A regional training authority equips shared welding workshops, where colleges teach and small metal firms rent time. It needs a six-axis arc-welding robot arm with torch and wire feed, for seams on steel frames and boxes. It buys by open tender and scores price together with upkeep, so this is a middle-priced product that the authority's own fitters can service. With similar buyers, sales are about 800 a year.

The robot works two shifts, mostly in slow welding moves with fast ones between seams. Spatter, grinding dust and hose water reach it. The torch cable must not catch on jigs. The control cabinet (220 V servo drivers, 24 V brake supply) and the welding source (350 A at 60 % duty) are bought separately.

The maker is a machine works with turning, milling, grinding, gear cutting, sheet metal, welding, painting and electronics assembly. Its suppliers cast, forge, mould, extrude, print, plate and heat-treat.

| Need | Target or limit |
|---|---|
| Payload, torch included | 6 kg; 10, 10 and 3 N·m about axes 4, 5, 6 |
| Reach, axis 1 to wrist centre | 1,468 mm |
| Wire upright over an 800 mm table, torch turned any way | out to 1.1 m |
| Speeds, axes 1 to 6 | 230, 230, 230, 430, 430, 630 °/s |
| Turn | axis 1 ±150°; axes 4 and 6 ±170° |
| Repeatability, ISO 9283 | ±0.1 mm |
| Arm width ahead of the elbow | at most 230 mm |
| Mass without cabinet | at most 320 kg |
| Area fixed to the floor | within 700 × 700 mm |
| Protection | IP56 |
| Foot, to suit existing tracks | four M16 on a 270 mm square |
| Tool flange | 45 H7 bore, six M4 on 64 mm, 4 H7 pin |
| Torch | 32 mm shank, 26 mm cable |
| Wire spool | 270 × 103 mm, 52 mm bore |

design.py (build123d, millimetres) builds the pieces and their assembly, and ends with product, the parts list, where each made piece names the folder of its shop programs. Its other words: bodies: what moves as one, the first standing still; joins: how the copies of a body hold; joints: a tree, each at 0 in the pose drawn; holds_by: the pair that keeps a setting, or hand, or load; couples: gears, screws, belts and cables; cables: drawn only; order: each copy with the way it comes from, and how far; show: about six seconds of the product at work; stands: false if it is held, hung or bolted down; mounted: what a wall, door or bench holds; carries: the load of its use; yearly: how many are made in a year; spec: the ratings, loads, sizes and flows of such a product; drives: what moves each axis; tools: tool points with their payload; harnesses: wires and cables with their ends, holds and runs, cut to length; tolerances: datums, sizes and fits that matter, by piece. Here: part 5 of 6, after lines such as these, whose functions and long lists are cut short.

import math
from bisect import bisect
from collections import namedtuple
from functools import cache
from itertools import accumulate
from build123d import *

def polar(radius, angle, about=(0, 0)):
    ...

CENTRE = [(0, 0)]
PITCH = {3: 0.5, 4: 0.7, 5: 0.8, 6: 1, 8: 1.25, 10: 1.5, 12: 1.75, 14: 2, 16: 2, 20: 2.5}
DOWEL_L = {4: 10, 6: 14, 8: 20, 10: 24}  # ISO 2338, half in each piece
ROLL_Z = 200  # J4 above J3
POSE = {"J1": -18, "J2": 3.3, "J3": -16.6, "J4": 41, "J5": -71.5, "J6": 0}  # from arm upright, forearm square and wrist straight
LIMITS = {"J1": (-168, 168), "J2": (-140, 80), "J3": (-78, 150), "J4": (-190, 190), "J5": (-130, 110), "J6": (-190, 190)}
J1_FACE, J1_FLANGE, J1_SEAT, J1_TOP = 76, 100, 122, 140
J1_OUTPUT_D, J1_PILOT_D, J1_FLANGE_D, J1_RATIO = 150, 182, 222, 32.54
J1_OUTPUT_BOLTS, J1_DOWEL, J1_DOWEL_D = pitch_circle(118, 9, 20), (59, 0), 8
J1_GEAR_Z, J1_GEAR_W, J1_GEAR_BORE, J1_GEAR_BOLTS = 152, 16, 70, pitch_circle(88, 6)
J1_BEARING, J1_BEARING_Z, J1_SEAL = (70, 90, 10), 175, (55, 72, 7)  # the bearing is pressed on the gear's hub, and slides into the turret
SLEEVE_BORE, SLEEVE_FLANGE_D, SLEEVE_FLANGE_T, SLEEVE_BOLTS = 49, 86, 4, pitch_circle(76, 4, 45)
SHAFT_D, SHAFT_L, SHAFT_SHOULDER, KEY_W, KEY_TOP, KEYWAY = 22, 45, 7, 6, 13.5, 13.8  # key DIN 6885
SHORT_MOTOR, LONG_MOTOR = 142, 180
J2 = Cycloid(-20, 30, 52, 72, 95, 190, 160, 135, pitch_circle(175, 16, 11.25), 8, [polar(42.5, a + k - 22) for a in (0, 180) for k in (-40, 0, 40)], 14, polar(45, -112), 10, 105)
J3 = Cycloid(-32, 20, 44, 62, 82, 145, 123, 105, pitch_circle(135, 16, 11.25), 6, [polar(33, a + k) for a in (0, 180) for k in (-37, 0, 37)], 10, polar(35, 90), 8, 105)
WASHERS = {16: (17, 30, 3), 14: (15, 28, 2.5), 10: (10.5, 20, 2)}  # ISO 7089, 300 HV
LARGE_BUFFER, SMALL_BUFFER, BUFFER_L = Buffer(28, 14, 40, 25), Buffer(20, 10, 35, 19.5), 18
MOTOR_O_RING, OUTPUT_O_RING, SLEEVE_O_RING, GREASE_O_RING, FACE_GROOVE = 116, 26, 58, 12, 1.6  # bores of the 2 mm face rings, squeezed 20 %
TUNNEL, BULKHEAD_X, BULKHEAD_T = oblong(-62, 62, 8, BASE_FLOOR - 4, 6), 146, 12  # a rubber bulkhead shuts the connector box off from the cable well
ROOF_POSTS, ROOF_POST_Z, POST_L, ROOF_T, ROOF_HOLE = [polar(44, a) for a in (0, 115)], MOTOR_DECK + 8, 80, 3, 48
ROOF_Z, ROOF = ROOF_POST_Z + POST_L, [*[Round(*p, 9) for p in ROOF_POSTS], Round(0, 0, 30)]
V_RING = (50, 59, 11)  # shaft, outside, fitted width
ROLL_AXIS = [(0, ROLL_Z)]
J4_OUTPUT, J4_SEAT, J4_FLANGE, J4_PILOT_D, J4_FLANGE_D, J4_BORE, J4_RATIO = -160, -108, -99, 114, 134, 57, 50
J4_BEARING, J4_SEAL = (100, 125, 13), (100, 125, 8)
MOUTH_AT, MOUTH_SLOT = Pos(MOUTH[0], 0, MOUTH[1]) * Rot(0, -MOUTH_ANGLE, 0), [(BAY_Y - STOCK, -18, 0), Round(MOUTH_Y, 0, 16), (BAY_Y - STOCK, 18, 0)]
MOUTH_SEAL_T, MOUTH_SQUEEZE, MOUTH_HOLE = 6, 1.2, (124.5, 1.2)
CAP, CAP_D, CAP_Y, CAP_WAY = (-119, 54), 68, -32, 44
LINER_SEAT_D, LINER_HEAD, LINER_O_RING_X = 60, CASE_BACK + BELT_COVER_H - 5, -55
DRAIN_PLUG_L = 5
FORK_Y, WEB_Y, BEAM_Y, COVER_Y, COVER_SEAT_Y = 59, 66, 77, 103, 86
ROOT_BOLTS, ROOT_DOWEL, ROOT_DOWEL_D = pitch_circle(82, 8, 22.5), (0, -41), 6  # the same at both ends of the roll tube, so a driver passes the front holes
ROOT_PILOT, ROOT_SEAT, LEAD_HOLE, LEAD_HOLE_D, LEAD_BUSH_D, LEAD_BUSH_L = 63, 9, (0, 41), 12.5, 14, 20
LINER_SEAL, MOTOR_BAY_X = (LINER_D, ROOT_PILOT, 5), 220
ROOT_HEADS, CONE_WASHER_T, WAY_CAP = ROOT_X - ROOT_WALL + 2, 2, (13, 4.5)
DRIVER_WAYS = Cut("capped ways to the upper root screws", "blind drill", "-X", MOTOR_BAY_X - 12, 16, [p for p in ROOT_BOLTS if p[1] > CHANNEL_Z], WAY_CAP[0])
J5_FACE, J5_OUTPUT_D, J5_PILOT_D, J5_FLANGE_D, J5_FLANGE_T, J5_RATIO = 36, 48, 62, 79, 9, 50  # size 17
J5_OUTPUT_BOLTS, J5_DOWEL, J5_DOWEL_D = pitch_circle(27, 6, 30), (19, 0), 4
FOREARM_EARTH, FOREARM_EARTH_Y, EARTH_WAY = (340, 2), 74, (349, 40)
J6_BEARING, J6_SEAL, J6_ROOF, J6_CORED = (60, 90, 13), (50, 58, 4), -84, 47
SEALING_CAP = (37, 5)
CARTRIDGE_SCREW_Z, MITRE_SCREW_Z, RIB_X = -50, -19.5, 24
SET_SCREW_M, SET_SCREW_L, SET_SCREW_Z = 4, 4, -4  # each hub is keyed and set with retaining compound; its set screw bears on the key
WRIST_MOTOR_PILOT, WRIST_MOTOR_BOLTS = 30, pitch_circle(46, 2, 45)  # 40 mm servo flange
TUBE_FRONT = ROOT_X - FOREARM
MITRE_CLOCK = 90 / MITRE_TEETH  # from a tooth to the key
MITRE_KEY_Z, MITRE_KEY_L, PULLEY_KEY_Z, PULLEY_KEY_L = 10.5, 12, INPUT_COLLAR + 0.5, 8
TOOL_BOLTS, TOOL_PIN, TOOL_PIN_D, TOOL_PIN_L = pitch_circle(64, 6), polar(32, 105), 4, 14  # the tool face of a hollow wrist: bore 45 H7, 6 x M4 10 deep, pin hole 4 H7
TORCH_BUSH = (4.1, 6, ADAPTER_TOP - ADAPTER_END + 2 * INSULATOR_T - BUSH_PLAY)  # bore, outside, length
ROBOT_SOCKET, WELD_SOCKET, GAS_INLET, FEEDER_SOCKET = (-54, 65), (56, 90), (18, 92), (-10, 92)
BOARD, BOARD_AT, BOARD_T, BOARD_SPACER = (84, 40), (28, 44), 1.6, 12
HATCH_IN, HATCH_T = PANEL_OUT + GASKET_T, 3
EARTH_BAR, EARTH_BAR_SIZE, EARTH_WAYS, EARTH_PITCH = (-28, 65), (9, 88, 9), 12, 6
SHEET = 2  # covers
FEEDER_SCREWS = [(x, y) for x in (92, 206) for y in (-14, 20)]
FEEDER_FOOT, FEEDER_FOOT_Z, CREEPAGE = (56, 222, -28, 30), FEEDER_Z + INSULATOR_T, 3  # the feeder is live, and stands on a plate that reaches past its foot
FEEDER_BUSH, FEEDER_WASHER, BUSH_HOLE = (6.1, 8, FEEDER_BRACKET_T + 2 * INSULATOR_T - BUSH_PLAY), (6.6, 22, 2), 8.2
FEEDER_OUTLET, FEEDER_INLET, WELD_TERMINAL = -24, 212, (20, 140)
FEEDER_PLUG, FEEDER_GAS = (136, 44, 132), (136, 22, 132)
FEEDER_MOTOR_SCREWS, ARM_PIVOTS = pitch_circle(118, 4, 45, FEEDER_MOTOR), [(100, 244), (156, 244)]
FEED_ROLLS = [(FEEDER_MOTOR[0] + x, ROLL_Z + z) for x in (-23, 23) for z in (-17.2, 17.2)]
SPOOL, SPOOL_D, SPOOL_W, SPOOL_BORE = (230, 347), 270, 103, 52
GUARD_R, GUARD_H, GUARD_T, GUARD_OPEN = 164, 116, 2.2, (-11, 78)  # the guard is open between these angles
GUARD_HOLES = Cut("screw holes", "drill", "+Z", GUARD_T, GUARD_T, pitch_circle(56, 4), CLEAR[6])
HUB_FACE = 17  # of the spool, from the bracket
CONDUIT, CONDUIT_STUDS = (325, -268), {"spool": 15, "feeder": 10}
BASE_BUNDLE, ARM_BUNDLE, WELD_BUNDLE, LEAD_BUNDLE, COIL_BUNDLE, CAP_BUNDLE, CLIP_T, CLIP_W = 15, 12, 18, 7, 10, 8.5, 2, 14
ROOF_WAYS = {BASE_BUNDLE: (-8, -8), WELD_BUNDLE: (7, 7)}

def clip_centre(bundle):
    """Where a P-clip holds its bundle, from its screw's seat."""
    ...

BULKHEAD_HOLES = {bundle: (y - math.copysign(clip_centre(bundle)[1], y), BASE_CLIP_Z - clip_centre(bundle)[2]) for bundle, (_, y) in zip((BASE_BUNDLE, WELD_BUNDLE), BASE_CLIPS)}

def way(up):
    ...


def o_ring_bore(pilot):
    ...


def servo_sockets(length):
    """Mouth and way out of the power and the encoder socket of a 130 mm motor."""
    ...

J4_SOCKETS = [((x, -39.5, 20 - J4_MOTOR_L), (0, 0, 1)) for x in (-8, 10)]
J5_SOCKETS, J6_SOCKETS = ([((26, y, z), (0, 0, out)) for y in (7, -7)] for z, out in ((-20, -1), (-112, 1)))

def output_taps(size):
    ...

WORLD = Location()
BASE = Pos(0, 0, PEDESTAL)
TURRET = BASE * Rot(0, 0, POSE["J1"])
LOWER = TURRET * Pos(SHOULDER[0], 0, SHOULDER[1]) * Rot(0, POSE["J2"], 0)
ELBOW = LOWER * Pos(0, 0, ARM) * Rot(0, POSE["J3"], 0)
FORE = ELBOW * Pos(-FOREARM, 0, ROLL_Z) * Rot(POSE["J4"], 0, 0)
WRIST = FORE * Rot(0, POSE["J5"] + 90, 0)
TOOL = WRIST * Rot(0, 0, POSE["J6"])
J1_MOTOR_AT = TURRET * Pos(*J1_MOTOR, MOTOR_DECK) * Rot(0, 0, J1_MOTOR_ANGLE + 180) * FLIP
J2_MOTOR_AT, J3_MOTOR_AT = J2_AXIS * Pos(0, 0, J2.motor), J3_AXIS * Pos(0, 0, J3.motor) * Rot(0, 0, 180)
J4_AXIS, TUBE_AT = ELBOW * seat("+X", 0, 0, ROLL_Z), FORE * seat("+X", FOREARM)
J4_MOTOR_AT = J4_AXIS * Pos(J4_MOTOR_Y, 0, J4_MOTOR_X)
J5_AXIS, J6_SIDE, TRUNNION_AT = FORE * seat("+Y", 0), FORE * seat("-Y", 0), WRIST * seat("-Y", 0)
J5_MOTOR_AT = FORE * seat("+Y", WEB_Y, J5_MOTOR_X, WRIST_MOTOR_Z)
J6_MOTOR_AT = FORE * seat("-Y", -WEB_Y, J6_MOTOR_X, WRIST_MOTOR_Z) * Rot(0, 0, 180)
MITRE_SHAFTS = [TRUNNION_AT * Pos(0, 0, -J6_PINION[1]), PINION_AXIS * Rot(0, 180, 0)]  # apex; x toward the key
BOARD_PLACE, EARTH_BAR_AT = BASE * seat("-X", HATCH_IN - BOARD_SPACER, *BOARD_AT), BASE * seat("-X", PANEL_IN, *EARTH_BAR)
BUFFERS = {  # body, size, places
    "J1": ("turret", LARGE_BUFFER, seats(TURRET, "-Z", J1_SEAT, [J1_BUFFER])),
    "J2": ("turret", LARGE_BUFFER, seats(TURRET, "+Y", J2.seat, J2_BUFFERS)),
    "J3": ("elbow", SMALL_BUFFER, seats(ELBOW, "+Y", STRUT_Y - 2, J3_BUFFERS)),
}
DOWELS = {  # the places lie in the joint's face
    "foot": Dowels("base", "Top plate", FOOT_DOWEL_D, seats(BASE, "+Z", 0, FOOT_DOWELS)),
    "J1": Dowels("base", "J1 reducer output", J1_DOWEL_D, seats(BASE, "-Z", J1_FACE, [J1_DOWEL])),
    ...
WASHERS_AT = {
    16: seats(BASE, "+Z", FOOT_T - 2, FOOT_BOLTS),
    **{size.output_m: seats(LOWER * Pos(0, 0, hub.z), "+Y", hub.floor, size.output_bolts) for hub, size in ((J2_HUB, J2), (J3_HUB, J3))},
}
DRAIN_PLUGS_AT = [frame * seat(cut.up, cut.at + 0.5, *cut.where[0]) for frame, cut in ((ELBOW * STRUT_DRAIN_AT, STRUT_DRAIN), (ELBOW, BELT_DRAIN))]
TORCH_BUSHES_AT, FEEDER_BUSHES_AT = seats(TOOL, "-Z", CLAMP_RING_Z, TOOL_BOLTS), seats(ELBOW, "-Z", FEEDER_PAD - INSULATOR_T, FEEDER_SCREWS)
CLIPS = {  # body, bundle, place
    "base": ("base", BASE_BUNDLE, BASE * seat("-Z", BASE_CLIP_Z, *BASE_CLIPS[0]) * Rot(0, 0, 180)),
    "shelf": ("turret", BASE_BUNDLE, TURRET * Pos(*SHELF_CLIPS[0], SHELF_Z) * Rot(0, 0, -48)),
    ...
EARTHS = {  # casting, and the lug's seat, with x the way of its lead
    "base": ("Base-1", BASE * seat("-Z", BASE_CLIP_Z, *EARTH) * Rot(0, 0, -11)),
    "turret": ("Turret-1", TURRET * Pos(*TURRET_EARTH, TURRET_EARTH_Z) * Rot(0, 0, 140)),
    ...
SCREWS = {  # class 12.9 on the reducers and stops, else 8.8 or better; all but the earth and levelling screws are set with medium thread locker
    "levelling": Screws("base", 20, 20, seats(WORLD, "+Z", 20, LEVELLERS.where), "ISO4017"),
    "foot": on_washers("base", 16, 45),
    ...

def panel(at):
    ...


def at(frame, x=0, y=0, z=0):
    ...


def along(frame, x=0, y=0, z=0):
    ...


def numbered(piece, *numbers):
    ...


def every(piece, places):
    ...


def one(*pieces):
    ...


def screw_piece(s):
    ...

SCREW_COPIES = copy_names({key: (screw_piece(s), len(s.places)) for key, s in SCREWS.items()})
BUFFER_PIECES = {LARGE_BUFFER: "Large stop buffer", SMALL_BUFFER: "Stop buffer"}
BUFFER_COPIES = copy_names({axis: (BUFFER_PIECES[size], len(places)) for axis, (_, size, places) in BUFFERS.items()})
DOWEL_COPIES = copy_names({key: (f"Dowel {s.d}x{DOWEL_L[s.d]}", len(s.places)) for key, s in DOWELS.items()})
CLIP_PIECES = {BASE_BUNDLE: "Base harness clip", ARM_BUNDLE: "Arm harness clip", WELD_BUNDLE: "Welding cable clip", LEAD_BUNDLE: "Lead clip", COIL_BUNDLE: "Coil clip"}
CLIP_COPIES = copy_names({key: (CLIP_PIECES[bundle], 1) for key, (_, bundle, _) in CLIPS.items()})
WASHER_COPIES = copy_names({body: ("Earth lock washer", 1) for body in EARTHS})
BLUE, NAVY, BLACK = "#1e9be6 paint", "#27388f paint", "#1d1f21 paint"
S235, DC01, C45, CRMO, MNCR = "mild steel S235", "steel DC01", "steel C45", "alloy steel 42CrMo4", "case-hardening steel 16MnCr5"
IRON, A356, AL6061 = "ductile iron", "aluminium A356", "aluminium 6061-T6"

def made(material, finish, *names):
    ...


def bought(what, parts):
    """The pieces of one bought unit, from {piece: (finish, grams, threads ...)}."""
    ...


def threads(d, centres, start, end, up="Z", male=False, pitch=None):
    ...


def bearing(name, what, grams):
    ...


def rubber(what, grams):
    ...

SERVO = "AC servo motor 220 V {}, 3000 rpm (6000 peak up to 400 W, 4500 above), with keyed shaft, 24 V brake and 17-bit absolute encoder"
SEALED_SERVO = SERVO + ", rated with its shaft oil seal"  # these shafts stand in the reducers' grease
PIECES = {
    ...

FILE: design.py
    **made(MNCR, "steel", "J1 centre gear", "J1 pinion"),
    **made(C45, "steel", "Cable sleeve", "Roll tube", "Trunnion", "Bearing spacer", "Inner spacer", "Pinion cartridge"),
    **made(CRMO, "steel", "J6 input shaft", "J6 pinion shaft", "J6 output gear", "Tool flange", "J5 clamp disc", "Cone washer"),
    **made(AL6061, "aluminium", "J4 motor pulley", "J4 reducer pulley", "Wrist motor pulley", "Wrist input pulley", "Torch adapter", "Torch holder"),
    **made("aluminium 7075-T6", "aluminium", "J6 input pulley"),
    **made("acetal (POM)", "white plastic", "Bore liner", "Cable guide"),
    **made("phenolic laminate", "dark grey plastic", "Feeder insulator", "Insulating disc", "Insulating ring", "Insulating washer"),
    **made("PETG", "clear", "Spool guard"),
    **made("FR4", "green", "Battery board"),
    **bought(SEALED_SERVO.format("1 kW, 3.18 N m"), {"Servo motor 1 kW": (BLACK, 6020), "Rotor 1 kW": ("steel", 480, *threads(6, CENTRE, SHAFT_L, SHAFT_L - 18))}),
    **bought(SEALED_SERVO.format("2 kW, 6.37 N m"), {"J2 motor": (BLACK, 8520), "J2 rotor": ("steel", 480, *threads(6, CENTRE, SHAFT_L, SHAFT_L - 18))}),
    **bought(SERVO.format("400 W, 1.27 N m"), {"J4 motor": (BLACK, 1520), "J4 rotor": ("steel", 80)}),
    **bought(SERVO.format("100 W, 0.32 N m"), {"J5 motor": (BLACK, 640), "J5 rotor": ("steel", 21)}),
    **bought(SERVO.format("100 W, 0.32 N m") + ", and precision planetary gearbox 8:1, 3 arcmin", {"J6 motor": (BLACK, 1040), "J6 rotor": ("steel", 21)}),
    **bought("hollow cycloidal reducer RV-50C, 32.54:1, with main bearings, lip seal, centre gear hub and a grease hole in its output", {
        "J1 reducer case": ("steel", 6600), "J1 reducer input": ("steel", 750, *threads(5, J1_GEAR_BOLTS, J1_GEAR_Z, J1_GEAR_Z - 10)),
        "J1 reducer output": ("steel", 7400, *threads(10, J1_OUTPUT_BOLTS, J1_FACE, J1_FACE + 20), *threads(4, SLEEVE_BOLTS, J1_FACE, J1_FACE + 10))}),
    **{name: piece for axis, size, model, grams in (("J2", J2, "RV-40E", 9300), ("J3", J3, "RV-20E", 4700)) for name, piece in bought(
        f"cycloidal reducer {model}, 105:1, with main bearings, lip seal and input gear", {
            f"{axis} reducer case": (BLUE, 0.42 * grams), f"{axis} input gear": ("steel", 280),
            f"{axis} reducer output": ("steel", 0.58 * grams, *threads(size.output_m, output_taps(size), size.face, size.face - 24))}).items()},
    **bought(f"large-bore strain wave reducer built to order, size 40 gear set, 50:1, bore {J4_BORE}, flange {J4_FLANGE_D}, sealed, with crossed roller bearing and a dowel slot", {
        "J4 reducer case": ("steel", 1900), "J4 reducer output": ("steel", 950, *threads(5, ROOT_BOLTS, J4_OUTPUT, J4_OUTPUT + 10)), "J4 wave generator": ("steel", 450)}),
    **bought("strain wave reducer size 17, 50:1, shaft input, sealed, with crossed roller bearing", {
        "J5 reducer case": ("steel", 460), "J5 reducer output": ("steel", 220, *threads(5, J5_OUTPUT_BOLTS, J5_FACE, J5_FACE + 10)), "J5 wave generator": ("steel", 16)}),
    **bearing("Centre bearing", "ball bearing 6814, 70 x 90 x 10", 135),
    **bearing("Roll bearing", "ball bearing 6820-2RS C3, 100 x 125 x 13", 310),
    **bearing("Trunnion bearing", "ball bearing 6812-2RS C3, 60 x 78 x 10", 105),
    **bearing("Crossed roller", "crossed roller bearing RB6013 UU, 60 x 90 x 13", 300),
    **bearing("Input bearing", "ball bearing 608-2RS C3, 8 x 22 x 7", 12),
    **bearing("Pinion bearing", "ball bearing 6800 C3, 10 x 19 x 5", 5),
    **bearing("Mitre bearing", "flanged ball bearing F688 C3, open, 8 x 16 x 4", 4),
    **{f"{name} key": {"bought": f"parallel key DIN 6885 A 3 x 3 x {length}", "finish": "steel", "grams": 0.07 * length} for name, length in (("Mitre", MITRE_KEY_L), ("Pulley", PULLEY_KEY_L))},
    "Mitre shim": {"bought": "inner-ring shim 8 x 10, chosen from 0.3 to 0.7 thick", "finish": "steel", "grams": 0.1},
    "Large washer M6": {"bought": "extra large washer ISO 7094, {} x {} x {}".format(*FEEDER_WASHER), "finish": "zinc steel", "grams": 5.4},
    **{f"Hardened washer M{d}": {"bought": f"ISO7089 M{d}", "finish": "blackened steel"} for d in WASHERS},
    **{f"Dowel {d}x{length}": {"bought": f"ISO2338 {d}x{length}", "finish": "steel"} for d, length in DOWEL_L.items()},
    "Tool pin": {"bought": f"insulating zirconia dowel {TOOL_PIN_D} x {TOOL_PIN_L}", "material": "ceramic", "finish": "white plastic", "grams": 1},
    **{f"{name} insulating bush": {"bought": "plain insulating bush {:g} x {:g} x {:g}".format(*size), "material": "PPS-GF40", "finish": "black plastic", "grams": 0.5}
       for name, size in (("Torch", TORCH_BUSH), ("Feeder", FEEDER_BUSH))},
    "Sealing cap": rubber("bore sealing cap {} x {}".format(*SEALING_CAP), 9),
    "Way cap": rubber("bore sealing cap {} x {}".format(*WAY_CAP), 1),
    **bought("headless drain and breather plug M6 with sintered filter and precoated thread lock, IP66", {"Drain plug": ("brass", 1, *threads(6, CENTRE, 0, -DRAIN_PLUG_L, male=True))}),
    **bought("hardened and ground mitre gear, module 1.25, 20 teeth, bore 8 with keyway", {
        "Mitre gear": ("steel", 25, {"male": False, "d": SET_SCREW_M, "pitch": PITCH[SET_SCREW_M], "from": [*polar(9, MITRE_CLOCK), -MITRE_SCREW_Z], "to": [*polar(4, MITRE_CLOCK), -MITRE_SCREW_Z]})}),
    **{f"{axis} belt": rubber(f"toothed belt HTD {length}-5M-9", length / 25) for axis, length in (("J4", 480), ("J5", 640), ("J6", 780))},
    **{f"{axis} lip seal": rubber("radial shaft seal {} x {} x {}".format(*size), size[1] / 3) for axis, size in (("J1", J1_SEAL), ("J4", J4_SEAL), ("Liner", LINER_SEAL), ("J6", J6_SEAL))},
    **{f"{axis} O-ring": {"bought": f"ORING {o_ring_bore(pilot)}x2"} for axis, pilot in (("J1", J1_PILOT_D), ("J2", J2.pilot_d), ("J3", J3.pilot_d), ("Liner", LINER_SEAT_D))},
    **{f"{name} O-ring": {"bought": f"ORING {bore}x2"} for name, bore in (("Motor", MOTOR_O_RING), ("Output", OUTPUT_O_RING), ("Sleeve", SLEEVE_O_RING), ("Grease", GREASE_O_RING))},
    "Bulkhead nut": {"bought": "ISO4035 M12x1", "finish": "zinc steel"},
    "Conduit lock nut": {"bought": "ISO4035 M16", "finish": "zinc steel"},
    "Earth lock washer": {"bought": "serrated lock washer DIN 6798 A 6.4", "finish": "zinc steel", "grams": 0.3},
    "Cap grommet": rubber("cable grommet for a 28 mm hole", 5),
    "Roof grommet": rubber(f"slit two-way cable grommet for a {ROOF_HOLE} mm hole", 20),
    "Guide V-ring": rubber(f"V-ring seal V-{V_RING[0]}S", 5),
    "Lead bush": rubber(f"slit cable bush {COIL_BUNDLE} x {LEAD_BUSH_D} x {LEAD_BUSH_L}", 2),
    **{piece: {"bought": f"stop buffer {size.d} x {BUFFER_L}, polyurethane on a flanged steel sleeve", "finish": BLUE, "grams": 0.03 * size.d**2} for size, piece in BUFFER_PIECES.items()},
    **{piece: {"bought": f"rubber-lined P-clip DIN 3016, {bundle} mm", "finish": "zinc steel", "grams": 0.7 * bundle} for bundle, piece in CLIP_PIECES.items()},
    **bought("hexagon spacer M3 x 12, male-female", {"Board spacer": ("brass", 2, *threads(3, CENTRE, 0, -HATCH_T, male=True), *threads(3, CENTRE, BOARD_SPACER, BOARD_SPACER - 6))}),
    **bought("hexagon spacer M6 x 80, male-female", {"Clip post": ("zinc steel", 54, *threads(6, CENTRE, 0, -10, male=True), *threads(6, CENTRE, POST_L, POST_L - 12))}),
    **bought("modular heavy-duty connector size 16B, 400 V, with leading earth contact and inserts of 9 x 40 A, 9 x 10 A and 42 x 4 A: bulkhead housing and latched hood", {
        "Robot socket": ("#9aa3a0 paint", 300), "Robot plug": ("#9aa3a0 paint", 380)}),
    **bought(f"earth bar, {EARTH_WAYS} spring terminals to 4 mm2", {"Earth bar": ("brass", 45)}),
    **bought("insulated welding panel socket 70-95, 400 A, with two clamps for 50 mm2 each", {"Welding socket": ("black plastic", 110)}),
    **bought("push-in bulkhead fitting for 6 mm hose, M12 x 1", {"Gas inlet": ("brass", 20, *threads(12, CENTRE, 0, -12, male=True, pitch=1))}),
    **bought("6-pin panel socket, M12 x 1, 60 V 5 A", {"Feeder socket": ("chrome", 18, *threads(12, CENTRE, 0, -12, male=True, pitch=1))}),
    **bought("four-roll robot wire feeder 24 V 80 W, 1 to 18 m/min, with terminal box and gas way", {
        "Feeder frame": ("#b9bdb9 paint", 1500, *threads(6, FEEDER_SCREWS, FEEDER_FOOT_Z, FEEDER_FOOT_Z + 14), *threads(16, ROLL_AXIS, FEEDER_INLET, FEEDER_INLET - 12, "X"),
                         *threads(16, ROLL_AXIS, 52, 64, "X"), *threads(5, FEEDER_MOTOR_SCREWS, -44, -32, "Y"), *threads(6, FEED_ROLLS + ARM_PIVOTS, -9, -21, "Y")),
        "Feeder motor": ("#dde3de paint", 1700, *threads(5, FEEDER_MOTOR_SCREWS, -44, -34, "Y", male=True)),
        "Feed rolls": ("steel", 420, *threads(6, FEED_ROLLS, -9, -19, "Y", male=True)), "Pressure arms": ("black plastic", 90, *threads(6, ARM_PIVOTS, -9, -19, "Y", male=True))}),
    **bought("insulated torch connector 350 A, M16, with two clamps for 50 mm2 each and gas valve 24 V 6 W", {"Power block": ("brass", 480, *threads(16, ROLL_AXIS, 52, 62, "X", male=True)), "Gas valve": ("black plastic", 120)}),
    **bought("air-cooled through-arm MIG torch 350 A with shock sensor", {
        "Torch body": ("#a9aaa4 paint", 900), "Neck nut": ("brass", 140), "Torch neck": ("black plastic", 160), "Gas nozzle": ("#cdbba8 paint", 70), "Contact tip": ("copper", 35)}),
    **bought("spool hub for 52 mm bores, with drag brake", {
        "Spool spindle": ("blackened steel", 600, *threads(6, GUARD_HOLES.where, GUARD_T, 11)),
        "Spool hub": ("black plastic", 220, *threads(48, CENTRE, HUB_FACE + SPOOL_W + 12, HUB_FACE + SPOOL_W - 2, male=True, pitch=3))}),
    **bought("spool hub hand nut M48", {"Hub nut": ("black plastic", 30, *threads(48, CENTRE, 0, 14, pitch=3))}),
    **bought("spool D270 of 1.2 mm welding wire, part used", {"Wire spool": ("#24272a plastic", 8000)}),
    **{f"Conduit {end} end": {**rubber(f"wire conduit end with bend guard and insulating M16 nipple, {end} side", 160), "threads": threads(16, CENTRE, 0, -stud, male=True)} for end, stud in CONDUIT_STUDS.items()},
    **{screw_piece(s): {"bought": f"{s.standard} M{s.d}x{s.length}", "finish": "blackened steel"} for s in SCREWS.values()},
}
for motor in ("J5 motor", "J6 motor"):
    PIECES[motor]["threads"] = threads(4, WRIST_MOTOR_BOLTS, 0, -8)

FEEDER, TORCH_CONNECTOR = one("Feeder frame", "Feeder motor", "Feed rolls", "Pressure arms"), one("Power block", "Gas valve")
TORCH = one("Torch body", "Neck nut", "Torch neck", "Gas nozzle", "Contact tip")
TORCH_BUSHES, HARD_WASHERS = every("Torch insulating bush", TORCH_BUSHES_AT), {d: every(f"Hardened washer M{d}", places) for d, places in WASHERS_AT.items()}
FEEDER_BUSHES, INSULATING_WASHERS, LARGE_WASHERS = (every(piece, FEEDER_BUSHES_AT) for piece in ("Feeder insulating bush", "Insulating washer", "Large washer M6"))
CONE_WASHERS, WAY_CAPS = every("Cone washer", ROOT_BOLTS), every("Way cap", DRIVER_WAYS.where)
DRAIN_PLUGS, ROOF_POST_COPIES = every("Drain plug", DRAIN_PLUGS_AT), numbered("Clip post", 2, 3)
BODIES = {  # belts and feed rolls run, but are counted with the link that carries them
    "base": one("Floor plate", "Base"),
    "turret": one("Turret", "Turret cover", "J1 reducer case", "J1 O-ring", "Centre bearing outer ring", "J1 lip seal", "Servo motor 1 kW", "Motor O-ring", "Motor O-ring-2", "J2 motor",
                  "J2 reducer case", "J2 O-ring", "Spool bracket", "Spool guard", "Spool spindle", "Conduit spool end", "Conduit lock nut", "Guide roof", "Roof grommet", *ROOF_POST_COPIES),
    "lower arm": one("Lower arm", "J2 reducer output", "J3 reducer output", *numbered("Output O-ring", 1, 2), *HARD_WASHERS[J2.output_m], *HARD_WASHERS[J3.output_m]),
    "elbow": one("Elbow housing", "J3 reducer case", "J3 O-ring", "Servo motor 1 kW-2", "Motor O-ring-3", "Cable cover", "Mouth seal", "J4 belt cover", "Cable cap", "Cap grommet", "Clip post", "J4 reducer case",
                 "Roll bearing outer ring", "J4 lip seal", "Bore liner", "Liner O-ring", "J4 motor gasket", "J4 motor plate", "J4 motor", "J4 belt", "Cap gasket", *DRAIN_PLUGS,
                 "Feeder bracket", "Feeder insulator", *FEEDER_BUSHES, *INSULATING_WASHERS, *LARGE_WASHERS, *FEEDER, *TORCH_CONNECTOR, "Conduit feeder end"),
    "forearm": one("Forearm", "J4 reducer output", "Roll tube", "Lead bush", "Liner lip seal", "Roll bearing inner ring", "J5 belt cover", "J6 belt cover", *numbered("Beam gasket", 1, 2),
                   *numbered("Wrist motor plate", 1, 2), "J5 motor", "J6 motor", "J5 belt", "J6 belt", "J5 reducer case", "Trunnion bearing outer ring", *CONE_WASHERS, *WAY_CAPS),

    "wrist": one("Wrist housing", "J5 reducer output", "Trunnion", "Trunnion bearing inner ring", *numbered("Input bearing outer ring", 1, 2), "Bearing spacer", "Pinion cartridge", "J6 lip seal",
                 "Pinion bearing outer ring", "Mitre bearing outer ring", "J5 clamp disc", "Tower cap", "Sealing cap", "Crossed roller outer ring", "Bearing retainer"),
    "flange": one("Tool flange", "J6 output gear", "Crossed roller inner ring", "Insulating disc", "Tool pin", *TORCH_BUSHES, "Insulating ring", "Torch clamp ring", "Torch adapter", "Torch holder", *TORCH),
    "J1 input": one("J1 reducer input", "J1 centre gear", "Centre bearing inner ring"),
    "J1 rotor": one("Rotor 1 kW", "J1 pinion", "Pinion washer"),
    "J2 rotor": one("J2 rotor", "J2 input gear"),
    "J3 rotor": one("Rotor 1 kW-2", "J3 input gear"),
    "J4 input": one("J4 wave generator", "J4 reducer pulley"),
    "J4 rotor": one("J4 rotor", "J4 motor pulley"),
    "J5 input": one("J5 wave generator", "Wrist input pulley"),
    "J5 rotor": one("J5 rotor", "Wrist motor pulley"),
    "J6 pinion": one("J6 pinion shaft", "Mitre gear-2", "Mitre key-2", "Mitre shim-2", "Pinion bearing inner ring", "Mitre bearing inner ring"),
    "J6 input": one("J6 input shaft", "Mitre gear", "Mitre key", "Mitre shim", "J6 input pulley", "Pulley key", "Inner spacer", *numbered("Input bearing inner ring", 1, 2)),
    "J6 rotor": one("J6 rotor", "Wrist motor pulley-2"),
    "spool": one("Spool hub", "Wire spool", "Hub nut"),
}
for body, copies in BODIES.items():
    copies += [c for key, s in SCREWS.items() if s.body == body for c in SCREW_COPIES[key]]
    copies += [CLIP_COPIES[key][0] for key, clip in CLIPS.items() if clip[0] == body]
    copies += [c for axis, stop in BUFFERS.items() if stop[0] == body for c in BUFFER_COPIES[axis]]
    copies += [c for key, s in DOWELS.items() if s.body == body for c in DOWEL_COPIES[key]]
    copies += WASHER_COPIES.get(body, [])


def hinge(name, on, moves, frame, axis=(0, 0, 1)):
    limits = {"range": [v - POSE[name] for v in LIMITS[name]]} if name in LIMITS else {}
    return {"name": name, "type": "hinge", "on": on, "moves": moves, "at": at(frame), "axis": along(frame, *axis), **limits}


def couple(follows, drive, follower, driver, **how):
    return {"follows": follows, "drive": drive, "between": one(follower, driver), **how}


def drive(joint, motor, rotor, rated, peak, speed, **more):
    return {"joint": joint, "by": one(motor, rotor), "rated": rated, "peak": peak, "speed": speed, "brake": True, **more}


def put(frame, up, travel, *copies):
    return {"put": one(*copies), "from": along(frame, *way(up)), "travel": travel}


def fasten(*keys, reach=2):
    return [put(SCREWS[key].places[0], "+Z", SCREWS[key].length + reach, *SCREW_COPIES[key]) for key in keys]


def press_dowels(key):
    return put(DOWELS[key].places[0], "+Z", 30, *DOWEL_COPIES[key])


def put_from_beside(copies, places, lift):
    """A ring of screws or washers under an overhang: each is brought over its hole from outside the ring."""
    middle = sum((p.position for p in places), Vector()) / len(places)
    return [{"put": [copy], "path": [along(p, z=lift), list(p.position - middle)]} for copy, p in zip(copies, places)]


def fasten_from_beside(key):
    return put_from_beside(SCREW_COPIES[key], SCREWS[key].places, SCREWS[key].length + 2)


def group(name, first, *steps):
    return {"group": name, "steps": [{"put": one(*first)}, *steps]}


def rings(name, number=1):
    return f"{name} inner ring-{number}", f"{name} outer ring-{number}"


def fit_buffers(axis):
    return [put(BUFFERS[axis][2][0], "+Z", 60, *BUFFER_COPIES[axis]), *fasten(f"{axis} buffers")]


def fit_clips(*keys):
    return [step for key in keys for step in (put(CLIPS[key][2], "+Z", 60, *CLIP_COPIES[key]), *fasten(f"{key} clip"))]


def fit_earths():
    return [step for body, (_, place) in EARTHS.items() for step in (put(place, "+Z", 100, *WASHER_COPIES[body]), put(place, "+Z", 100, *SCREW_COPIES[f"{body} earth"]))]


ORDER = [
    {"put": one("Turret")},
    put(TURRET, "-Z", 90, "J1 lip seal"),
    group("centre gear", ["J1 reducer input"], put(BASE, "+Z", 50, "J1 centre gear"), *fasten("centre gear"), put(BASE, "+Z", 30, *rings("Centre bearing"))),
    group("J1 reducer", ["J1 reducer case", "J1 reducer output"], press_dowels("J1"), put(BASE, "+Z", 70, "J1 O-ring"), put(BASE, "-Z", 20, "Sleeve O-ring"), put(BASE, "-Z", 130, "Cable sleeve"), *fasten("sleeve"),
          put(BASE, "+Z", 90, "@centre gear")),
    put(BASE, "-Z", 100, "@J1 reducer"), *fasten("J1 case"), *fit_buffers("J1"), put(BASE, "+Z", 230, "Cable guide"), put(BASE, "+Z", 20, "Guide V-ring"),
    group("base", ["Base"], put(BASE, "+Z", 100, "Grease O-ring"), *fasten("J1 grease")),
    put(BASE, "-Z", 100, "@base"), *fasten("J1 output"), *fit_clips("shelf", "weld shelf", "deck", "gear case"),
    group("J1 motor", ["Servo motor 1 kW", "Rotor 1 kW"], put(BASE, "-Z", 60, "Motor O-ring"), put(BASE, "-Z", 50, "J1 pinion"), put(BASE, "-Z", 20, "Pinion washer"), *fasten("J1 pinion")),
    put(BASE, "+Z", 300, "@J1 motor"), *fasten("J1 motor", "far pads"),
    group("roof", ["Guide roof"], put(BASE, "+Z", 20, "Roof grommet")),
    put(BASE, "+Z", 100, *ROOF_POST_COPIES), put(BASE, "+Z", 80, "@roof"), *fasten("roof"),
    group("J2 reducer", ["J2 reducer case", "J2 reducer output"], put(TURRET, "-Y", 30, "J2 O-ring"), press_dowels("J2")),
    put(TURRET, "+Y", 150, "@J2 reducer"), *fasten("J2 case"), *fit_buffers("J2"),
    group("J2 motor", ["J2 motor", "J2 rotor"], put(TURRET, "+Y", 60, "Motor O-ring-2"), put(TURRET, "+Y", 50, "J2 input gear"), *fasten("J2 input")),
    put(TURRET, "-Y", 200, "@J2 motor"), *fasten("J2 motor", "turret grease"),
    put(LOWER, "+Y", 20, "Output O-ring"), put(LOWER, "+Y", 150, "Lower arm"), put(LOWER, "+Y", 40, *HARD_WASHERS[J2.output_m]), *fasten("J2 output"),
    group("J3 reducer", ["J3 reducer case", "J3 reducer output"], put(ELBOW, "-Y", 30, "J3 O-ring"), put(ELBOW, "+Y", 20, "Output O-ring-2"), press_dowels("J3")),
    group("J3 motor", ["Servo motor 1 kW-2", "Rotor 1 kW-2"], put(ELBOW, "+Y", 60, "Motor O-ring-3"), put(ELBOW, "+Y", 50, "J3 input gear"), *fasten("J3 input")),
    group("roll tube", ["Roll tube"], press_dowels("J4"), press_dowels("root")),
    group("J4 reducer", ["J4 reducer case", "J4 reducer output", "J4 wave generator"], put(ELBOW, "-X", 30, "@roll tube"), *fasten_from_beside("roll tube"),
          put(ELBOW, "-X", 30, "Lead bush"), put(ELBOW, "+X", 30, "J4 reducer pulley"), *fasten("J4 driven")),
    group("liner", ["Bore liner"], put(ELBOW, "-X", 250, "Liner O-ring")),
    group("belt cover", ["J4 belt cover"], put(ELBOW, "-X", 60, "@liner"), *fasten("liner")),
    group("elbow", ["Elbow housing"], put(ELBOW, "+Y", 100, "@J3 reducer"), *fasten("J3 case"), *fit_buffers("J3"), put(ELBOW, "-Y", 200, "@J3 motor"), *fasten("J3 motor", "J3 grease"),
          put(ELBOW, "+X", 220, "@J4 reducer"), *fasten("J4 case"), put(ELBOW, "-X", 40, *rings("Roll bearing")), put(ELBOW, "-X", 30, "J4 lip seal"),
          put(ELBOW, "+X", 50, "J4 motor gasket"), put(ELBOW, "+X", 50, "J4 motor plate"), *fasten("J4 plate"), put(ELBOW, "-X", 80, "J4 motor", "J4 rotor"), *fasten("J4 motor"),
          put(ELBOW, "+X", 30, "J4 belt"), put(ELBOW, "+X", 30, "J4 motor pulley"), *fasten("J4 driver"),
          put(ELBOW, "+X", 250, "@belt cover"), *fasten("belt cover"), *[put(p, "+Z", 10, plug) for p, plug in zip(DRAIN_PLUGS_AT, DRAIN_PLUGS)], put(ELBOW, "+Y", 60, "Clip post")),
    put(ELBOW, "-Y", 150, "@elbow"), put(LOWER, "+Y", 40, *HARD_WASHERS[J3.output_m]), *fasten("J3 output", "arm grease"),
    group("forearm", ["Forearm"], put(FORE, "+X", 20, "Liner lip seal")),
    put(FORE, "-X", 40, "@forearm"), put(FORE, "-X", 170, *CONE_WASHERS), *fasten("root", reach=160), put(FORE, "-X", 20, *WAY_CAPS), *fit_clips("coil"),
    group("wrist", ["Wrist housing"], press_dowels("J5"), put(WRIST, "-Z", 50, "J6 lip seal")),
    put(FORE, "-X", 130, "@wrist"), put(FORE, "+Y", 60, "J5 reducer case", "J5 reducer output", "J5 wave generator"), *fasten("J5 case"), put(FORE, "-Y", 110, "J5 clamp disc"), *fasten("J5 output", reach=110), put(FORE, "-Y", 70, "Sealing cap"),
    group("J6 pinion", ["J6 pinion shaft"], put(WRIST, "+Z", 90, *rings("Pinion bearing")), put(WRIST, "+Z", 90, "Pinion cartridge"), put(WRIST, "+Z", 30, *rings("Mitre bearing")),
          put(WRIST, "+Z", 30, "Mitre shim-2"), put(MITRE_SHAFTS[1], "+X", 10, "Mitre key-2")),
    put(WRIST, "+Z", 150, "@J6 pinion"), *fasten("cartridge", reach=30), {"put": one("Mitre gear-2"), "path": [along(WRIST, z=15), along(WRIST, y=-60)]},
    *fasten("pinion mitre", reach=40), *fasten("wrist grease"), put(WRIST, "+Z", 20, "Tower cap"), *fasten("tower cap"),
    group("J6 output", ["J6 output gear"], put(WRIST, "-Z", 30, *rings("Crossed roller")), put(WRIST, "-Z", 30, "Tool flange"), *fasten("flange")),
    put(WRIST, "-Z", 60, "@J6 output"), put(WRIST, "-Z", 30, "Bearing retainer"), *fasten("retainer"),
    group("J6 input", ["J6 input shaft"], put(FORE, "+Y", 40, *rings("Input bearing", 2)), put(FORE, "+Y", 30, "Inner spacer"), put(FORE, "+Y", 30, "Bearing spacer"), put(FORE, "+Y", 30, *rings("Input bearing"))),
    group("trunnion", ["Trunnion"], put(FORE, "+Y", 50, "@J6 input"),
          put(FORE, "+Y", 30, "Mitre shim"), {"put": one("Mitre key"), "path": [along(TRUNNION_AT, x=5), along(TRUNNION_AT, z=-20)]},
          put(FORE, "+Y", 30, "Mitre gear"), *fasten("input mitre", reach=30), *fasten("trunnion plug"), put(TRUNNION_AT, "+X", 10, "Pulley key")),
    put(FORE, "-Y", 50, "@trunnion"), *fasten("trunnion"), put(FORE, "-Y", 50, *rings("Trunnion bearing")),
    *[step for n, axis, up, driven in ((1, "J5", "+Y", "Wrist input pulley"), (2, "J6", "-Y", "J6 input pulley")) for step in (
        group(f"{axis} motor", [f"{axis} motor", f"{axis} rotor"], put(FORE, up, 40, f"Wrist motor plate-{n}"), *fasten(f"{axis} motor"),
              put(FORE, up, 30, f"Wrist motor pulley-{n}"), *fasten(f"{axis} driver")),
        put(FORE, up, 150, f"@{axis} motor"), *fasten(f"{axis} plate"), put(FORE, up, 30, f"{axis} belt"), put(FORE, up, 30, driven), *fasten(f"{axis} driven"))],
    put(ELBOW, "+Z", 200, "Feeder bracket"), *fasten("feeder bracket", "cheek"), put(ELBOW, "+Z", 200, "Feeder insulator"),
    group("feeder", FEEDER, put(ELBOW, "-X", 20, *TORCH_CONNECTOR)), put(ELBOW, "+Z", 200, "@feeder"),
    *[put(ELBOW, "-Z", 20, *copies) for copies in (FEEDER_BUSHES, INSULATING_WASHERS, LARGE_WASHERS)], *fasten("feeder"),
    group("cable cap", ["Cable cap"], put(ELBOW, "-Y", 20, "Cap grommet")),
    put(ELBOW, "-Y", 30, "Cap gasket"), put(ELBOW, "-Y", 30, "@cable cap"), *fasten("cable cap"),
    *fit_clips("base", "weld base", "J2 scoop", "J3 scoop", "weld low", "weld high", "weld feeder", "post"), *fit_earths(),
    group("connector plate", ["Connector plate"], put(BASE, "+X", 30, "Robot socket", "Welding socket", "Gas inlet", "Feeder socket"), *fasten("sockets"), put(BASE, "-X", 20, *numbered("Bulkhead nut", 1, 2)),
          put(BASE, "-X", 20, "Earth bar"), *fasten("earth bar")),
    group("battery hatch", ["Battery hatch"], put(BASE, "-X", 20, *numbered("Board spacer", 1, 2, 3, 4)), put(BASE, "-X", 30, "Battery board"), *fasten("board")),
    {"put": one("Cable bulkhead"), "path": [along(BASE, x=110), along(BASE, z=30), along(BASE, x=80)]},
    put(BASE, "+X", 20, "Connector gasket"), put(BASE, "+X", 60, "@connector plate"), *fasten("connector plate"),
    put(BASE, "+X", 20, "Hatch gasket"), put(BASE, "+X", 45, "@battery hatch"), *fasten("hatch"),
    put(BASE, "-Z", 20, "Bottom cover"), *fasten("bottom cover"), put(BASE, "+Z", 60, "Turret cover"), *fasten("turret cover"),
    put(ELBOW, "+Y", 100, "Cable cover"), *fasten("cable cover"), put(ELBOW * MOUTH_AT, "-X", 14, "Mouth seal"),
    put(FORE, "+Y", 40, "Beam gasket"), put(FORE, "+Y", 40, "J5 belt cover"), *fasten("J5 cover"),
    put(FORE, "-Y", 40, "Beam gasket-2"), put(FORE, "-Y", 40, "J6 belt cover"), *fasten("J6 cover"),
    group("pedestal", ["Floor plate"], put(WORLD, "+Z", 50, "Column"), put(WORLD, "+Z", 450, *numbered("Gusset", 1, 2, 3, 4)), put(WORLD, "+Z", 50, "Top plate"), press_dowels("foot"), *fasten("levelling")),
    put(WORLD, "-Z", 50, "@pedestal"), *put_from_beside(HARD_WASHERS[16], WASHERS_AT[16], 20), *fasten_from_beside("foot"),
    group("spool holder", ["Spool bracket"], put(TURRET, "-Y", 130, "Spool guard"), put(TURRET, "-Y", 130, "Spool spindle", "Spool hub"), *fasten("spindle"),
          put(TURRET, "+Z", 20, "Conduit spool end"), put(TURRET, "-Z", 12, "Conduit lock nut")),
    put(TURRET, "-Y", 60, "@spool holder"), *fasten("spool bracket"), put(TURRET, "-Y", 130, "Wire spool"), put(TURRET, "-Y", 20, "Hub nut"), put(ELBOW, "+X", 20, "Conduit feeder end"),
    group("torch adapter", ["Torch adapter"], press_dowels("holder"), put(TOOL, "+Z", 20, "Tool pin"), put(TOOL, "+Z", 20, "Insulating disc"), put(TOOL, "-Z", 30, *TORCH_BUSHES),
          put(TOOL, "-Z", 20, "Insulating ring")),
    put(TOOL, "-Z", 20, "@torch adapter"), put(TOOL, "-Z", 20, "Torch clamp ring"), *fasten("adapter"), put(TOOL, "-Y", 30, "Torch holder"), *fasten("holder"), put(TOOL, "-Z", 110, *TORCH), *fasten("torch clamp"),
    put(BASE, "+X", 40, "Robot plug"),
]

# Electrics. The cabinet, which is left out, holds the six servo drivers, the supplies and the two-channel stop circuit,
# which takes the torque off the drivers and the 24 V off the spring-applied brakes. The robot socket has three inserts:
#   U, V and W of J1 to J3 on 40 A contacts, and of J4 to J6 on 10 A contacts, 220 V, at the motor's rated current (three times that for seconds);
#   for each axis the brake's 24 V pair, the encoder's 5 V 0.1 A pair, its data pair and the drain wire of its screen, which the cabinet earths.
# The battery board adds 3.6 V for each encoder. The socket's leading earth contact goes to the earth bar, from which each motor, and base,
# turret, lower arm, elbow and forearm, have a wire of their own. The drivers' breakers protect these wires.
# The welding source feeds the welding socket (350 A at 60 % duty, 36 V) and, at the feeder socket, the feeder's motor (24 V 3.3 A) and
# the gas valve (24 V 0.25 A). The shock sensor's contact comes back through the torch cable and that socket into the stop circuit.
# Feeder and torch are live, and stand on insulators; the plastic spool and the conduit insulate the wire.
Servo = namedtuple("Servo", "copy frame sockets plugs gauge amps brake_amps")
LARGE_PLUGS, WRIST_PLUGS = ("M17 7", "M12 8"), ("Micro-Fit 2x3", "JST PH 7")
SERVOS = {
    "J1": Servo("Servo motor 1 kW-1", J1_MOTOR_AT, servo_sockets(SHORT_MOTOR), LARGE_PLUGS, 18, 6, 0.8),
    "J2": Servo("J2 motor-1", J2_MOTOR_AT, servo_sockets(LONG_MOTOR), LARGE_PLUGS, 16, 9, 0.8),
    "J3": Servo("Servo motor 1 kW-2", J3_MOTOR_AT, servo_sockets(SHORT_MOTOR), LARGE_PLUGS, 18, 6, 0.8),
    "J4": Servo("J4 motor-1", J4_MOTOR_AT, J4_SOCKETS, ("M12 power 6", "M12 8"), 20, 2.8, 0.3),
    "J5": Servo("J5 motor-1", J5_MOTOR_AT, J5_SOCKETS, WRIST_PLUGS, 24, 1.1, 0.3),
    "J6": Servo("J6 motor-1", J6_MOTOR_AT, J6_SOCKETS, WRIST_PLUGS, 24, 1.1, 0.3),
}
PHASE_CORES, BRAKE_CORES = {"U": "brown", "V": "black", "W": "grey"}, {"BRAKE+": "yellow", "BRAKE-": "blue"}
ENCODER_CORES = {"+5V": "red", "0V": "black", "DATA+": "white", "DATA-": "green", "SCREEN": "grey"}
BATTERY_CORES = {"VBAT": "orange", "GND": "violet"}
ENCODER_CABLE, TORSION_CABLE = {"kind": "4x0.14 screened robot cable"}, {"kind": "4x0.14 screened thin-wall ETFE robot cable", "d": 2.7}


def end(copy, by, frame, mouth, out, **more):
    return {"on": copy, "by": by, "at": at(frame, *mouth), "out": along(frame, *out), **more}


def motor_ends(*axes):
    return {f"{axis} {job}": end(s.copy, plug, s.frame, *socket, row=along(s.frame, y=1), fitted_in_place=True, keyed="numbered sleeves")
            for axis in axes for s in [SERVOS[axis]] for job, plug, socket in zip(("power", "encoder"), s.plugs, s.sockets)}


def earth_ends(*bodies):
    return {f"{body} earth": end(copy, "ring M6", place, (0, 0, 0), (1, 0, 0), row=along(place, z=1), fitted_in_place=True) for body in bodies for copy, place in [EARTHS[body]]}


def earth_wire(start, finish, size="AWG16 PTFE"):
    return ["PE", start, finish, f"{size} green-yellow"]


def motor_leads(cable, starts, ends, *more):
    wires, cables = [*more], []
    for axis, s in ((axis, SERVOS[axis]) for axis in starts):
        phases, earth, brake, encoder, battery = zip(starts[axis], ends[axis])
        for pins, cores, gauge, amps in ((phases, PHASE_CORES, s.gauge, s.amps), (brake, BRAKE_CORES, max(s.gauge, 22), s.brake_amps)):
            wires += [[f"{axis}_{net}", *[f"{name}.{pin + k}" for name, pin in pins], f"AWG{gauge} PTFE 600 V {colour}", amps] for k, (net, colour) in enumerate(cores.items())]
        wires.append(earth_wire(*[f"{name}.{pin}" for name, pin in earth], f"AWG{s.gauge} PTFE 600 V"))
        wires += [[net, *[f"{name}.{pin + k}" for name, pin in battery], f"AWG26 PTFE {colour}", 0.001] for k, (net, colour) in enumerate(BATTERY_CORES.items())]
        cables.append({**cable, "from": encoder[0][0], "to": encoder[1][0],
                       "cores": [[f"{axis}_{net}", *[str(pin + k) for _, pin in encoder], colour, 0.1] for k, (net, colour) in enumerate(ENCODER_CORES.items())]})
    return {"wires": wires, "cables": cables}


def clip_holds(*keys, **when):
    return {key: {"by": CLIP_COPIES[key][0], "at": at(CLIPS[key][2], *clip_centre(CLIPS[key][1])), "along": along(CLIPS[key][2], x=1), **when} for key in keys}


def hold(frame, point, heading, **how):
    return {"at": at(frame, *point), "along": along(frame, *heading), **how}


def bulkhead_hold(bundle):
    return hold(BASE, (BULKHEAD_X + BULKHEAD_T / 2, *BULKHEAD_HOLES[bundle]), (-1, 0, 0), by="Cable bulkhead-1", after="Cable bulkhead-1")


def roof_hold(bundle):
    return hold(TURRET, (*ROOF_WAYS[bundle], ROOF_Z + ROOF_T), (0, 0, 1), by="Roof grommet-1")


def led(frame, *points):
    return [at(frame, *p) for p in points]


def sleeved(*via, cover="sleeve"):
    return {"via": list(via), "cover": cover}


def inline_ends(mate, sign):
    return {name: {"body": "elbow", "by": plug, "at": at(ELBOW, *place), "out": along(ELBOW, z=sign), "row": along(ELBOW, x=1), "mates": f"{mate}.{name}", "fitted_in_place": True}
            for name, (plug, place) in WRIST_INLINES.items()}


def feeder_lead(name, start, length, points, finish, cores=()):
    """A short lead between the parts of the feeder or, without cores, a gas hose."""
    cable = {"kind": "2x0.34 cable", "cores": [[net, str(k), str(k), *core] for k, (net, *core) in enumerate(cores, 1)]} if cores else {"kind": "black PU hose 6x4", "d": 6}
    return {"name": name, "after": SCREW_COPIES["feeder"][-1], "runs": [["a", length, *led(ELBOW, *points), "b"]], "cables": [{**cable, "from": "a", "to": "b"}],
            "ends": {key: end(copy, "lead" if cores else "fitting", ELBOW, *place) for key, (copy, *place) in zip("ab", (start, finish))}}


WRIST_INLINES = {"inline power": ("Mini-Fit 2x7", (-170, 134, 182)), "inline signals": ("Micro-Fit 2x7", (-201, 134, 182))}  # under the cable cover
INSERTS = {"arm power": (9, 40, 22), "wrist power": (9, 10, 0), "signals": (42, 4, -22)}  # of the robot socket: contacts, amps, place
COIL_R, COIL_X, COIL_START, COIL_TURNS = 46, (-182, -218), 20, 2.15  # the sleeved wrist leads lie round the roll tube in a greased coil
COIL = [(COIL_X[0] + (COIL_X[1] - COIL_X[0]) * k / 24, *polar(COIL_R, COIL_START + 15 * COIL_TURNS * k, ROLL_AXIS[0])) for k in range(25)]
COIL_TAIL = [(x, *polar(r, angle, ROLL_AXIS[0])) for x, r, angle in ((-223, 45, 100), (-234, 43, 122))]  # turns forward into the lead bush
EARTHED_LINKS = ("turret", "lower arm", "elbow")
ARM_AXES, WRIST_AXES = ("J1", "J2", "J3", "J4"), ("J5", "J6")
# The end and the first pin of each axis' phases, earth, brake, encoder and battery leads.
BASE_PINS = {axis: (("arm power" if k < 3 else "wrist power", 3 * (k % 3) + 1), ("bar", k + 1), ("signals", 7 * k + 1), ("signals", 7 * k + 3), ("battery", 2 * k + 1)) for k, axis in enumerate(SERVOS)}
INLINE_PINS = {axis: (*[("inline power", 6 * k + pin) for pin in (1, 4, 5)], *[("inline signals", 7 * k + pin) for pin in (1, 6)]) for k, axis in enumerate(WRIST_AXES)}
MOTOR_PINS = {axis: (*[(f"{axis} power", pin) for pin in (1, 4, 5)], *[(f"{axis} encoder", pin) for pin in (1, 6)]) for axis in SERVOS}
# Across J1 each harness lies greased in a loose sleeve of its own, and takes half a turn round the base's room before it rises through the guide to the roof.
# The 232 mm along the axis take the whole twist, 724 degrees a metre at the stops, so all that passes is thin: the encoder cables bear 743,
# the twelve welding leads 934 and the other wires 998 or more, and the gas hose is sheared 4 %. Six welding leads share one 35 mm2 ferrule in each clamp.
# They run hot, so all that lies in their sleeve is of PTFE, the hose too.
WELD_LEADS, WELD_AMPS = 12, 270  # 350 A at 60 % duty heats as this does
J1_LOOP = [(58, 45, 22), (20, 92, 20), (-35, 100, 20), (-72, 62, 20), (-52, 20, 28), (-14, 11, 55), (-2, 11, 100)]
J6_LOOP = [(300, -20, 40), (262, -44, 42), (238, -45, 62), (258, -44, 82), (288, -25, 72)]  # slack in the bay, so that this motor is plugged in outside its window
FEEDER_CORES = [("FEED+", "red", 3.3), ("FEED-", "black", 3.3), ("VALVE+", "yellow", 0.25), ("VALVE-", "blue", 0.25), ("SHOCK_A", "white", 0.02), ("SHOCK_B", "brown", 0.02)]
HARNESSES = [
    {"name": "Arm", "after": SCREW_COPIES["post clip"][0],
     "ends": {**{name: end("Connector plate-1", f"heavy-duty {ways}", panel(ROBOT_SOCKET), (0, y, -10), (0, 0, -1), drawn="Robot socket-1", amps=amps, keyed="inserts of one frame")
                 for name, (ways, amps, y) in INSERTS.items()},
              "leading earth": end("Robot socket-1", "screw", panel(ROBOT_SOCKET), (0, 38, -10), (0, 0, -1), mm2=6),
              "bar": end("Earth bar-1", "spring", EARTH_BAR_AT, (0, 0, EARTH_BAR_SIZE[2]), (0, 0, 1), row=along(BASE, z=1), pitch=EARTH_PITCH, mm2=4),
              **earth_ends("base", *EARTHED_LINKS), "battery": {"board": "Battery board-1", "ref": "J1"}, **inline_ends("Wrist", 1), **motor_ends(*ARM_AXES)},
     "holds": {**clip_holds("base", "shelf", "deck", "gear case", "J2 scoop", "J3 scoop", "post"), "cap": hold(ELBOW, (CAP[0], CAP_Y - SHEET, CAP[1]), (0, -1, 0), by="Cap grommet-1"),
               "mouth": hold(ELBOW * MOUTH_AT, (MOUTH_SEAL_T / 2, *MOUTH_HOLE), (1, 0, 0), by="Mouth seal-1", after="Mouth seal-1"),
               "roof": roof_hold(BASE_BUNDLE), "bulkhead": bulkhead_hold(BASE_BUNDLE), "box": hold(BASE, (235, -35, 40), (-1, 0.2, -0.2)), "J1": hold(TURRET, (66, 38, 288), (0.4, -1, 0), body="turret"), "J2": hold(TURRET, (-168, -58, 315), (0, 0, 1), body="turret"),
               "J3": hold(ELBOW, (-112, -85, 62), (0.3, -1, 0.3), body="elbow"), "J4": hold(ELBOW, (-118, -108, 108), (0, -0.4, 1), body="elbow")},
     "runs": [["arm power", 108, "box"], ["wrist power", 96, "box"], ["signals", 90, "box"], ["leading earth", 118, "box"], ["bar", 92, "box"],
              ["battery", 170, *led(BASE, (262, 35, 62), (275, -20, 30)), "box"], ["base", 100, *led(BASE, (75, -30, 36)), "base earth"],
              sleeved("base", 560, *led(BASE, *[(x, -y, z) for x, y, z in J1_LOOP], (-4, -10, 160)), "roof", 205, *led(TURRET, (-12, 8, 335), (-10, 55, 335), (-2, 100, 298)), "shelf", cover="grey sleeve"),
              ["gear case", 62, "turret earth"], ["J2 scoop", 85, *led(LOWER, (20, 137, 158)), "lower arm earth"], ["post", 105, *led(ELBOW, (-140, 85, 150)), "elbow earth"],
              sleeved("box", 88, "bulkhead", 44, "base", cover="grey sleeve"),
              sleeved("shelf", 378, *led(TURRET, (-105, 172, 310), (-165, 165, 420)), "J2 scoop", 372, "J3 scoop",
                      293, *led(ELBOW, (5, 150, -50), (-35, 150, 30), (-85, 126, 82)), "mouth", 30, "post", cover="grey sleeve"),
              sleeved("shelf", 195, *led(TURRET, (-62, 142, 287), (-86, 108, 255), (-62, 86, 213)), "gear case", 165, *led(TURRET, (45, 90, 228), (62, 68, 278)), "J1"),
              sleeved("J1", 72, "J1 power"), sleeved("J1", 85, "J1 encoder"),
              sleeved("shelf", 305, *led(TURRET, (-66, 148, 290), (-100, 105, 275), (-92, 40, 232), (-88, -10, 212)), "deck", 145, *led(TURRET, (-152, -80, 240)), "J2"),
              sleeved("J2", 70, "J2 power"), sleeved("J2", 78, "J2 encoder"),
              sleeved("post", 185, *led(ELBOW, (-134, 130, 195), (-165, 134, 238)), "inline signals"), sleeved("post", 135, *led(ELBOW, (-138, 130, 190), (-152, 134, 220)), "inline power"),
              sleeved("post", 350, *led(ELBOW, (-150, 120, 162), (-180, 112, 180), (-205, 90, 166), (-203, 58, 138), (-196, 26, 128), (-178, 6, 106), (-140, 10, 72)), "cap"),
              sleeved("cap", 54, "J3"), sleeved("J3", 65, "J3 power"), sleeved("J3", 90, "J3 encoder"),
              sleeved("cap", 102, "J4"), sleeved("J4", 76, "J4 power"), sleeved("J4", 76, "J4 encoder")],
     **motor_leads(TORSION_CABLE, BASE_PINS, MOTOR_PINS | INLINE_PINS, *[earth_wire(f"bar.{pin}", f"{body} earth.1") for pin, body in enumerate(EARTHED_LINKS, 7)], earth_wire("bar.10", "inline power.13"),
                   earth_wire("bar.11", "base earth.1", "2.5 mm2"), earth_wire("bar.12", "leading earth.1", "4 mm2"))},
    {"name": "Wrist", "after": "Lead bush-1",  # put in the slit bush and wound round the roll tube on the bench
     "ends": {**inline_ends("Arm", -1), **earth_ends("forearm"), **motor_ends(*WRIST_AXES)},
     "holds": {**clip_holds("coil", after=SCREW_COPIES["coil clip"][0]), "bush": hold(TUBE_AT, (*LEAD_HOLE, TUBE_FRONT + 13), (0, 0, -1), by="Lead bush-1"), "fork": hold(FORE, (325, -8, 39), (-1, 0, 0), body="forearm")},
     "runs": [["inline power", 115, *led(ELBOW, (-168, 100, 135)), "coil"], ["inline signals", 150, *led(ELBOW, (-190, 124, 130), (-160, 85, 116)), "coil"],
              sleeved("coil", 750, *led(ELBOW, *COIL, *COIL_TAIL), "bush", 64, "fork"),
              ["fork", 95, "J5 power"], ["fork", 92, "J5 encoder"], *[sleeved("fork", 250, *led(FORE, *J6_LOOP, (296, 10, z)), f"J6 {job}") for job, z in (("power", 61), ("encoder", 75))],
              ["fork", 148, *led(FORE, (312, 15, 38), (345, 42, 39), (EARTH_WAY[0], WEB_Y, EARTH_WAY[1]), (346, 83, 30)), "forearm earth"]],
     **motor_leads(ENCODER_CABLE, INLINE_PINS, MOTOR_PINS, earth_wire("inline power.13", "forearm earth.1"))},
    {"name": "Welding", "after": SCREW_COPIES["post clip"][0],
     "ends": {"current in": end("Welding socket-1", "ferrule", panel(WELD_SOCKET), (0, 0, -22), (0, 0, -1), amps=200, mm2=50),
              "gas in": end("Gas inlet-1", "fitting", panel(GAS_INLET), (0, 0, -12), (0, 0, -1)),
              "control in": end("Feeder socket-1", "solder", panel(FEEDER_SOCKET), (0, 0, -12), (0, 0, -1), pitch=1.5),
              "current out": end("Power block-1", "ferrule", ELBOW, (WELD_TERMINAL[0] - 12, -10, WELD_TERMINAL[1]), (-1, 0, 0), row=along(ELBOW, z=1), pitch=11, amps=200, mm2=50),
              "gas out": end("Feeder frame-1", "fitting", ELBOW, FEEDER_GAS, (-1, 0, 0)),
              "control out": end("Feeder frame-1", "M12 power 6", ELBOW, FEEDER_PLUG, (-1, 0, 0), fitted_in_place=True)},
     "holds": {**clip_holds("weld base", "weld shelf", "weld low", "weld high", "weld feeder"), "box": hold(BASE, (205, 22, 40), (-1, 0, -0.4)),
               "roof": roof_hold(WELD_BUNDLE), "bulkhead": bulkhead_hold(WELD_BUNDLE), "feeder": hold(ELBOW, (42, 32, 156), (1, 0.3, -0.5), body="elbow")},
     "runs": [["current in", 120, "box"], ["gas in", 130, "box"], ["control in", 130, "box"],
              sleeved("box", 56, "bulkhead", 44, "weld base"),
              sleeved("weld base", 560, *led(BASE, *J1_LOOP, (4, 10, 160)), "roof", 195, *led(TURRET, (20, 18, 335), (42, 55, 338), (46, 100, 300)), "weld shelf"),
              sleeved("weld shelf", 525, *led(TURRET, (-70, 215, 300), (-205, 220, 390), (-180, 205, 530)), "weld low", 205, "weld high",
                      670, *led(ELBOW, (135, 195, -110), (165, 215, 10), (70, 215, 125), (-35, 160, 155)), "weld feeder"),
              ["weld feeder", 84, "current out"], ["weld feeder", 104, *led(ELBOW, (-16, 14, 164), (14, 22, 165)), "feeder"], ["feeder", 100, "gas out"], ["feeder", 58, "control out"]],
     "wires": [*[["WELD+", f"current in.{k % 2 + 1}", f"current out.{k % 2 + 1}", "6 mm2 PTFE flex black", WELD_AMPS / WELD_LEADS] for k in range(WELD_LEADS)],
               *[[net, f"control in.{k}", f"control out.{k}", f"AWG22 PTFE {colour}", amps] for k, (net, colour, amps) in enumerate(FEEDER_CORES, 1)]],
     "cables": [{"kind": "soft PTFE hose 6x4", "d": 6, "from": "gas in", "to": "gas out"}]},
    feeder_lead("Feeder motor", ("Feeder frame-1", (74, -28, 122), (0, -1, 0)), 105, [(108, -80, 126)], ("Feeder motor-1", (128, -84, 152), (0, 0, -1)), FEEDER_CORES[:2]),
    feeder_lead("Valve coil", ("Feeder frame-1", (60, -20, 150), (-1, 0, 0)), 26, [], ("Gas valve-1", (36, -20, 158), (1, 0, 0)), FEEDER_CORES[2:4]),
    feeder_lead("Shock sensor", ("Feeder frame-1", (68, 16, ROLL_Z), (0, 1, 0)), 80, [(46, 42, ROLL_Z)], ("Power block-1", (24, 17, ROLL_Z), (0, 1, 0)), FEEDER_CORES[4:]),
    feeder_lead("Valve inlet", ("Feeder frame-1", (55, -18, 173), (-1, 0, 0)), 19, [], ("Gas valve-1", (36, -18, 173), (1, 0, 0))),
    feeder_lead("Valve outlet", ("Gas valve-1", (28, -25, 182), (0, 0, 1)), 225, [(12, -18, 270), (-24, -6, 280)], ("Power block-1", (-14, 0, ROLL_Z + 13), (0, 0, 1))),
]


def guard_end(body, frame, points, sign):
    return [body, at(frame, *points[-1]), along(frame, *(Vector(points[-1]) - Vector(points[-2])).normalized() * sign)]


product = {
    "name": "Six-axis arc-welding robot on a pedestal",
    "yearly": 800,
    "pieces": PIECES,
    "bodies": BODIES,
    "joins": [[*one(a, b), how] for a, b, how in [
        ("Column", "Floor plate", "weld"), ("Top plate", "Column", "weld"),  # MAG fillets
        *[(gusset, other, "weld") for gusset in numbered("Gusset", 1, 2, 3, 4) for other in ("Column", "Floor plate")],
        ("Centre bearing inner ring", "J1 reducer input", "press"), ("J1 lip seal", "Turret", "press"),
        ("Roll bearing outer ring", "Elbow housing", "press"), ("Roll bearing inner ring", "Roll tube", "press"), ("J4 lip seal", "Elbow housing", "press"),
        ("Trunnion bearing outer ring", "Forearm", "press"), ("Trunnion bearing inner ring", "Trunnion", "press"),
        ("Crossed roller inner ring", "J6 output gear", "press"), ("J6 lip seal", "Wrist housing", "press"),
        *[(f"Input bearing inner ring-{n}", "J6 input shaft", "press") for n in (1, 2)],
        *[(f"Input bearing outer ring-{n}", "Trunnion", "glue") for n in (1, 2)], ("Mitre bearing outer ring", "Pinion cartridge", "glue"),  # retaining compound
        ("Pinion bearing inner ring", "J6 pinion shaft", "press"), ("Mitre bearing inner ring", "J6 pinion shaft", "press"),
        *[(copy, s.pressed_into, "press") for key, s in DOWELS.items() for copy in DOWEL_COPIES[key]], ("Tool pin", "Torch adapter", "glue"),
        ("Sealing cap", "Wrist housing", "press"), ("Liner lip seal", "Forearm", "press"), ("Cable guide", "Cable sleeve", "press"), ("Cable bulkhead", "Base", "press"),
        ("Lead bush", "Roll tube", "press"), ("Mouth seal", "Cable cover", "press"), ("Cap grommet", "Cable cap", "snap"), ("Torch body", "Torch holder", "clamp"),
        ("Roof grommet", "Guide roof", "snap"), ("Guide V-ring", "Cable guide", "press"), *[(cap, "Forearm", "press") for cap in WAY_CAPS],
    ]],
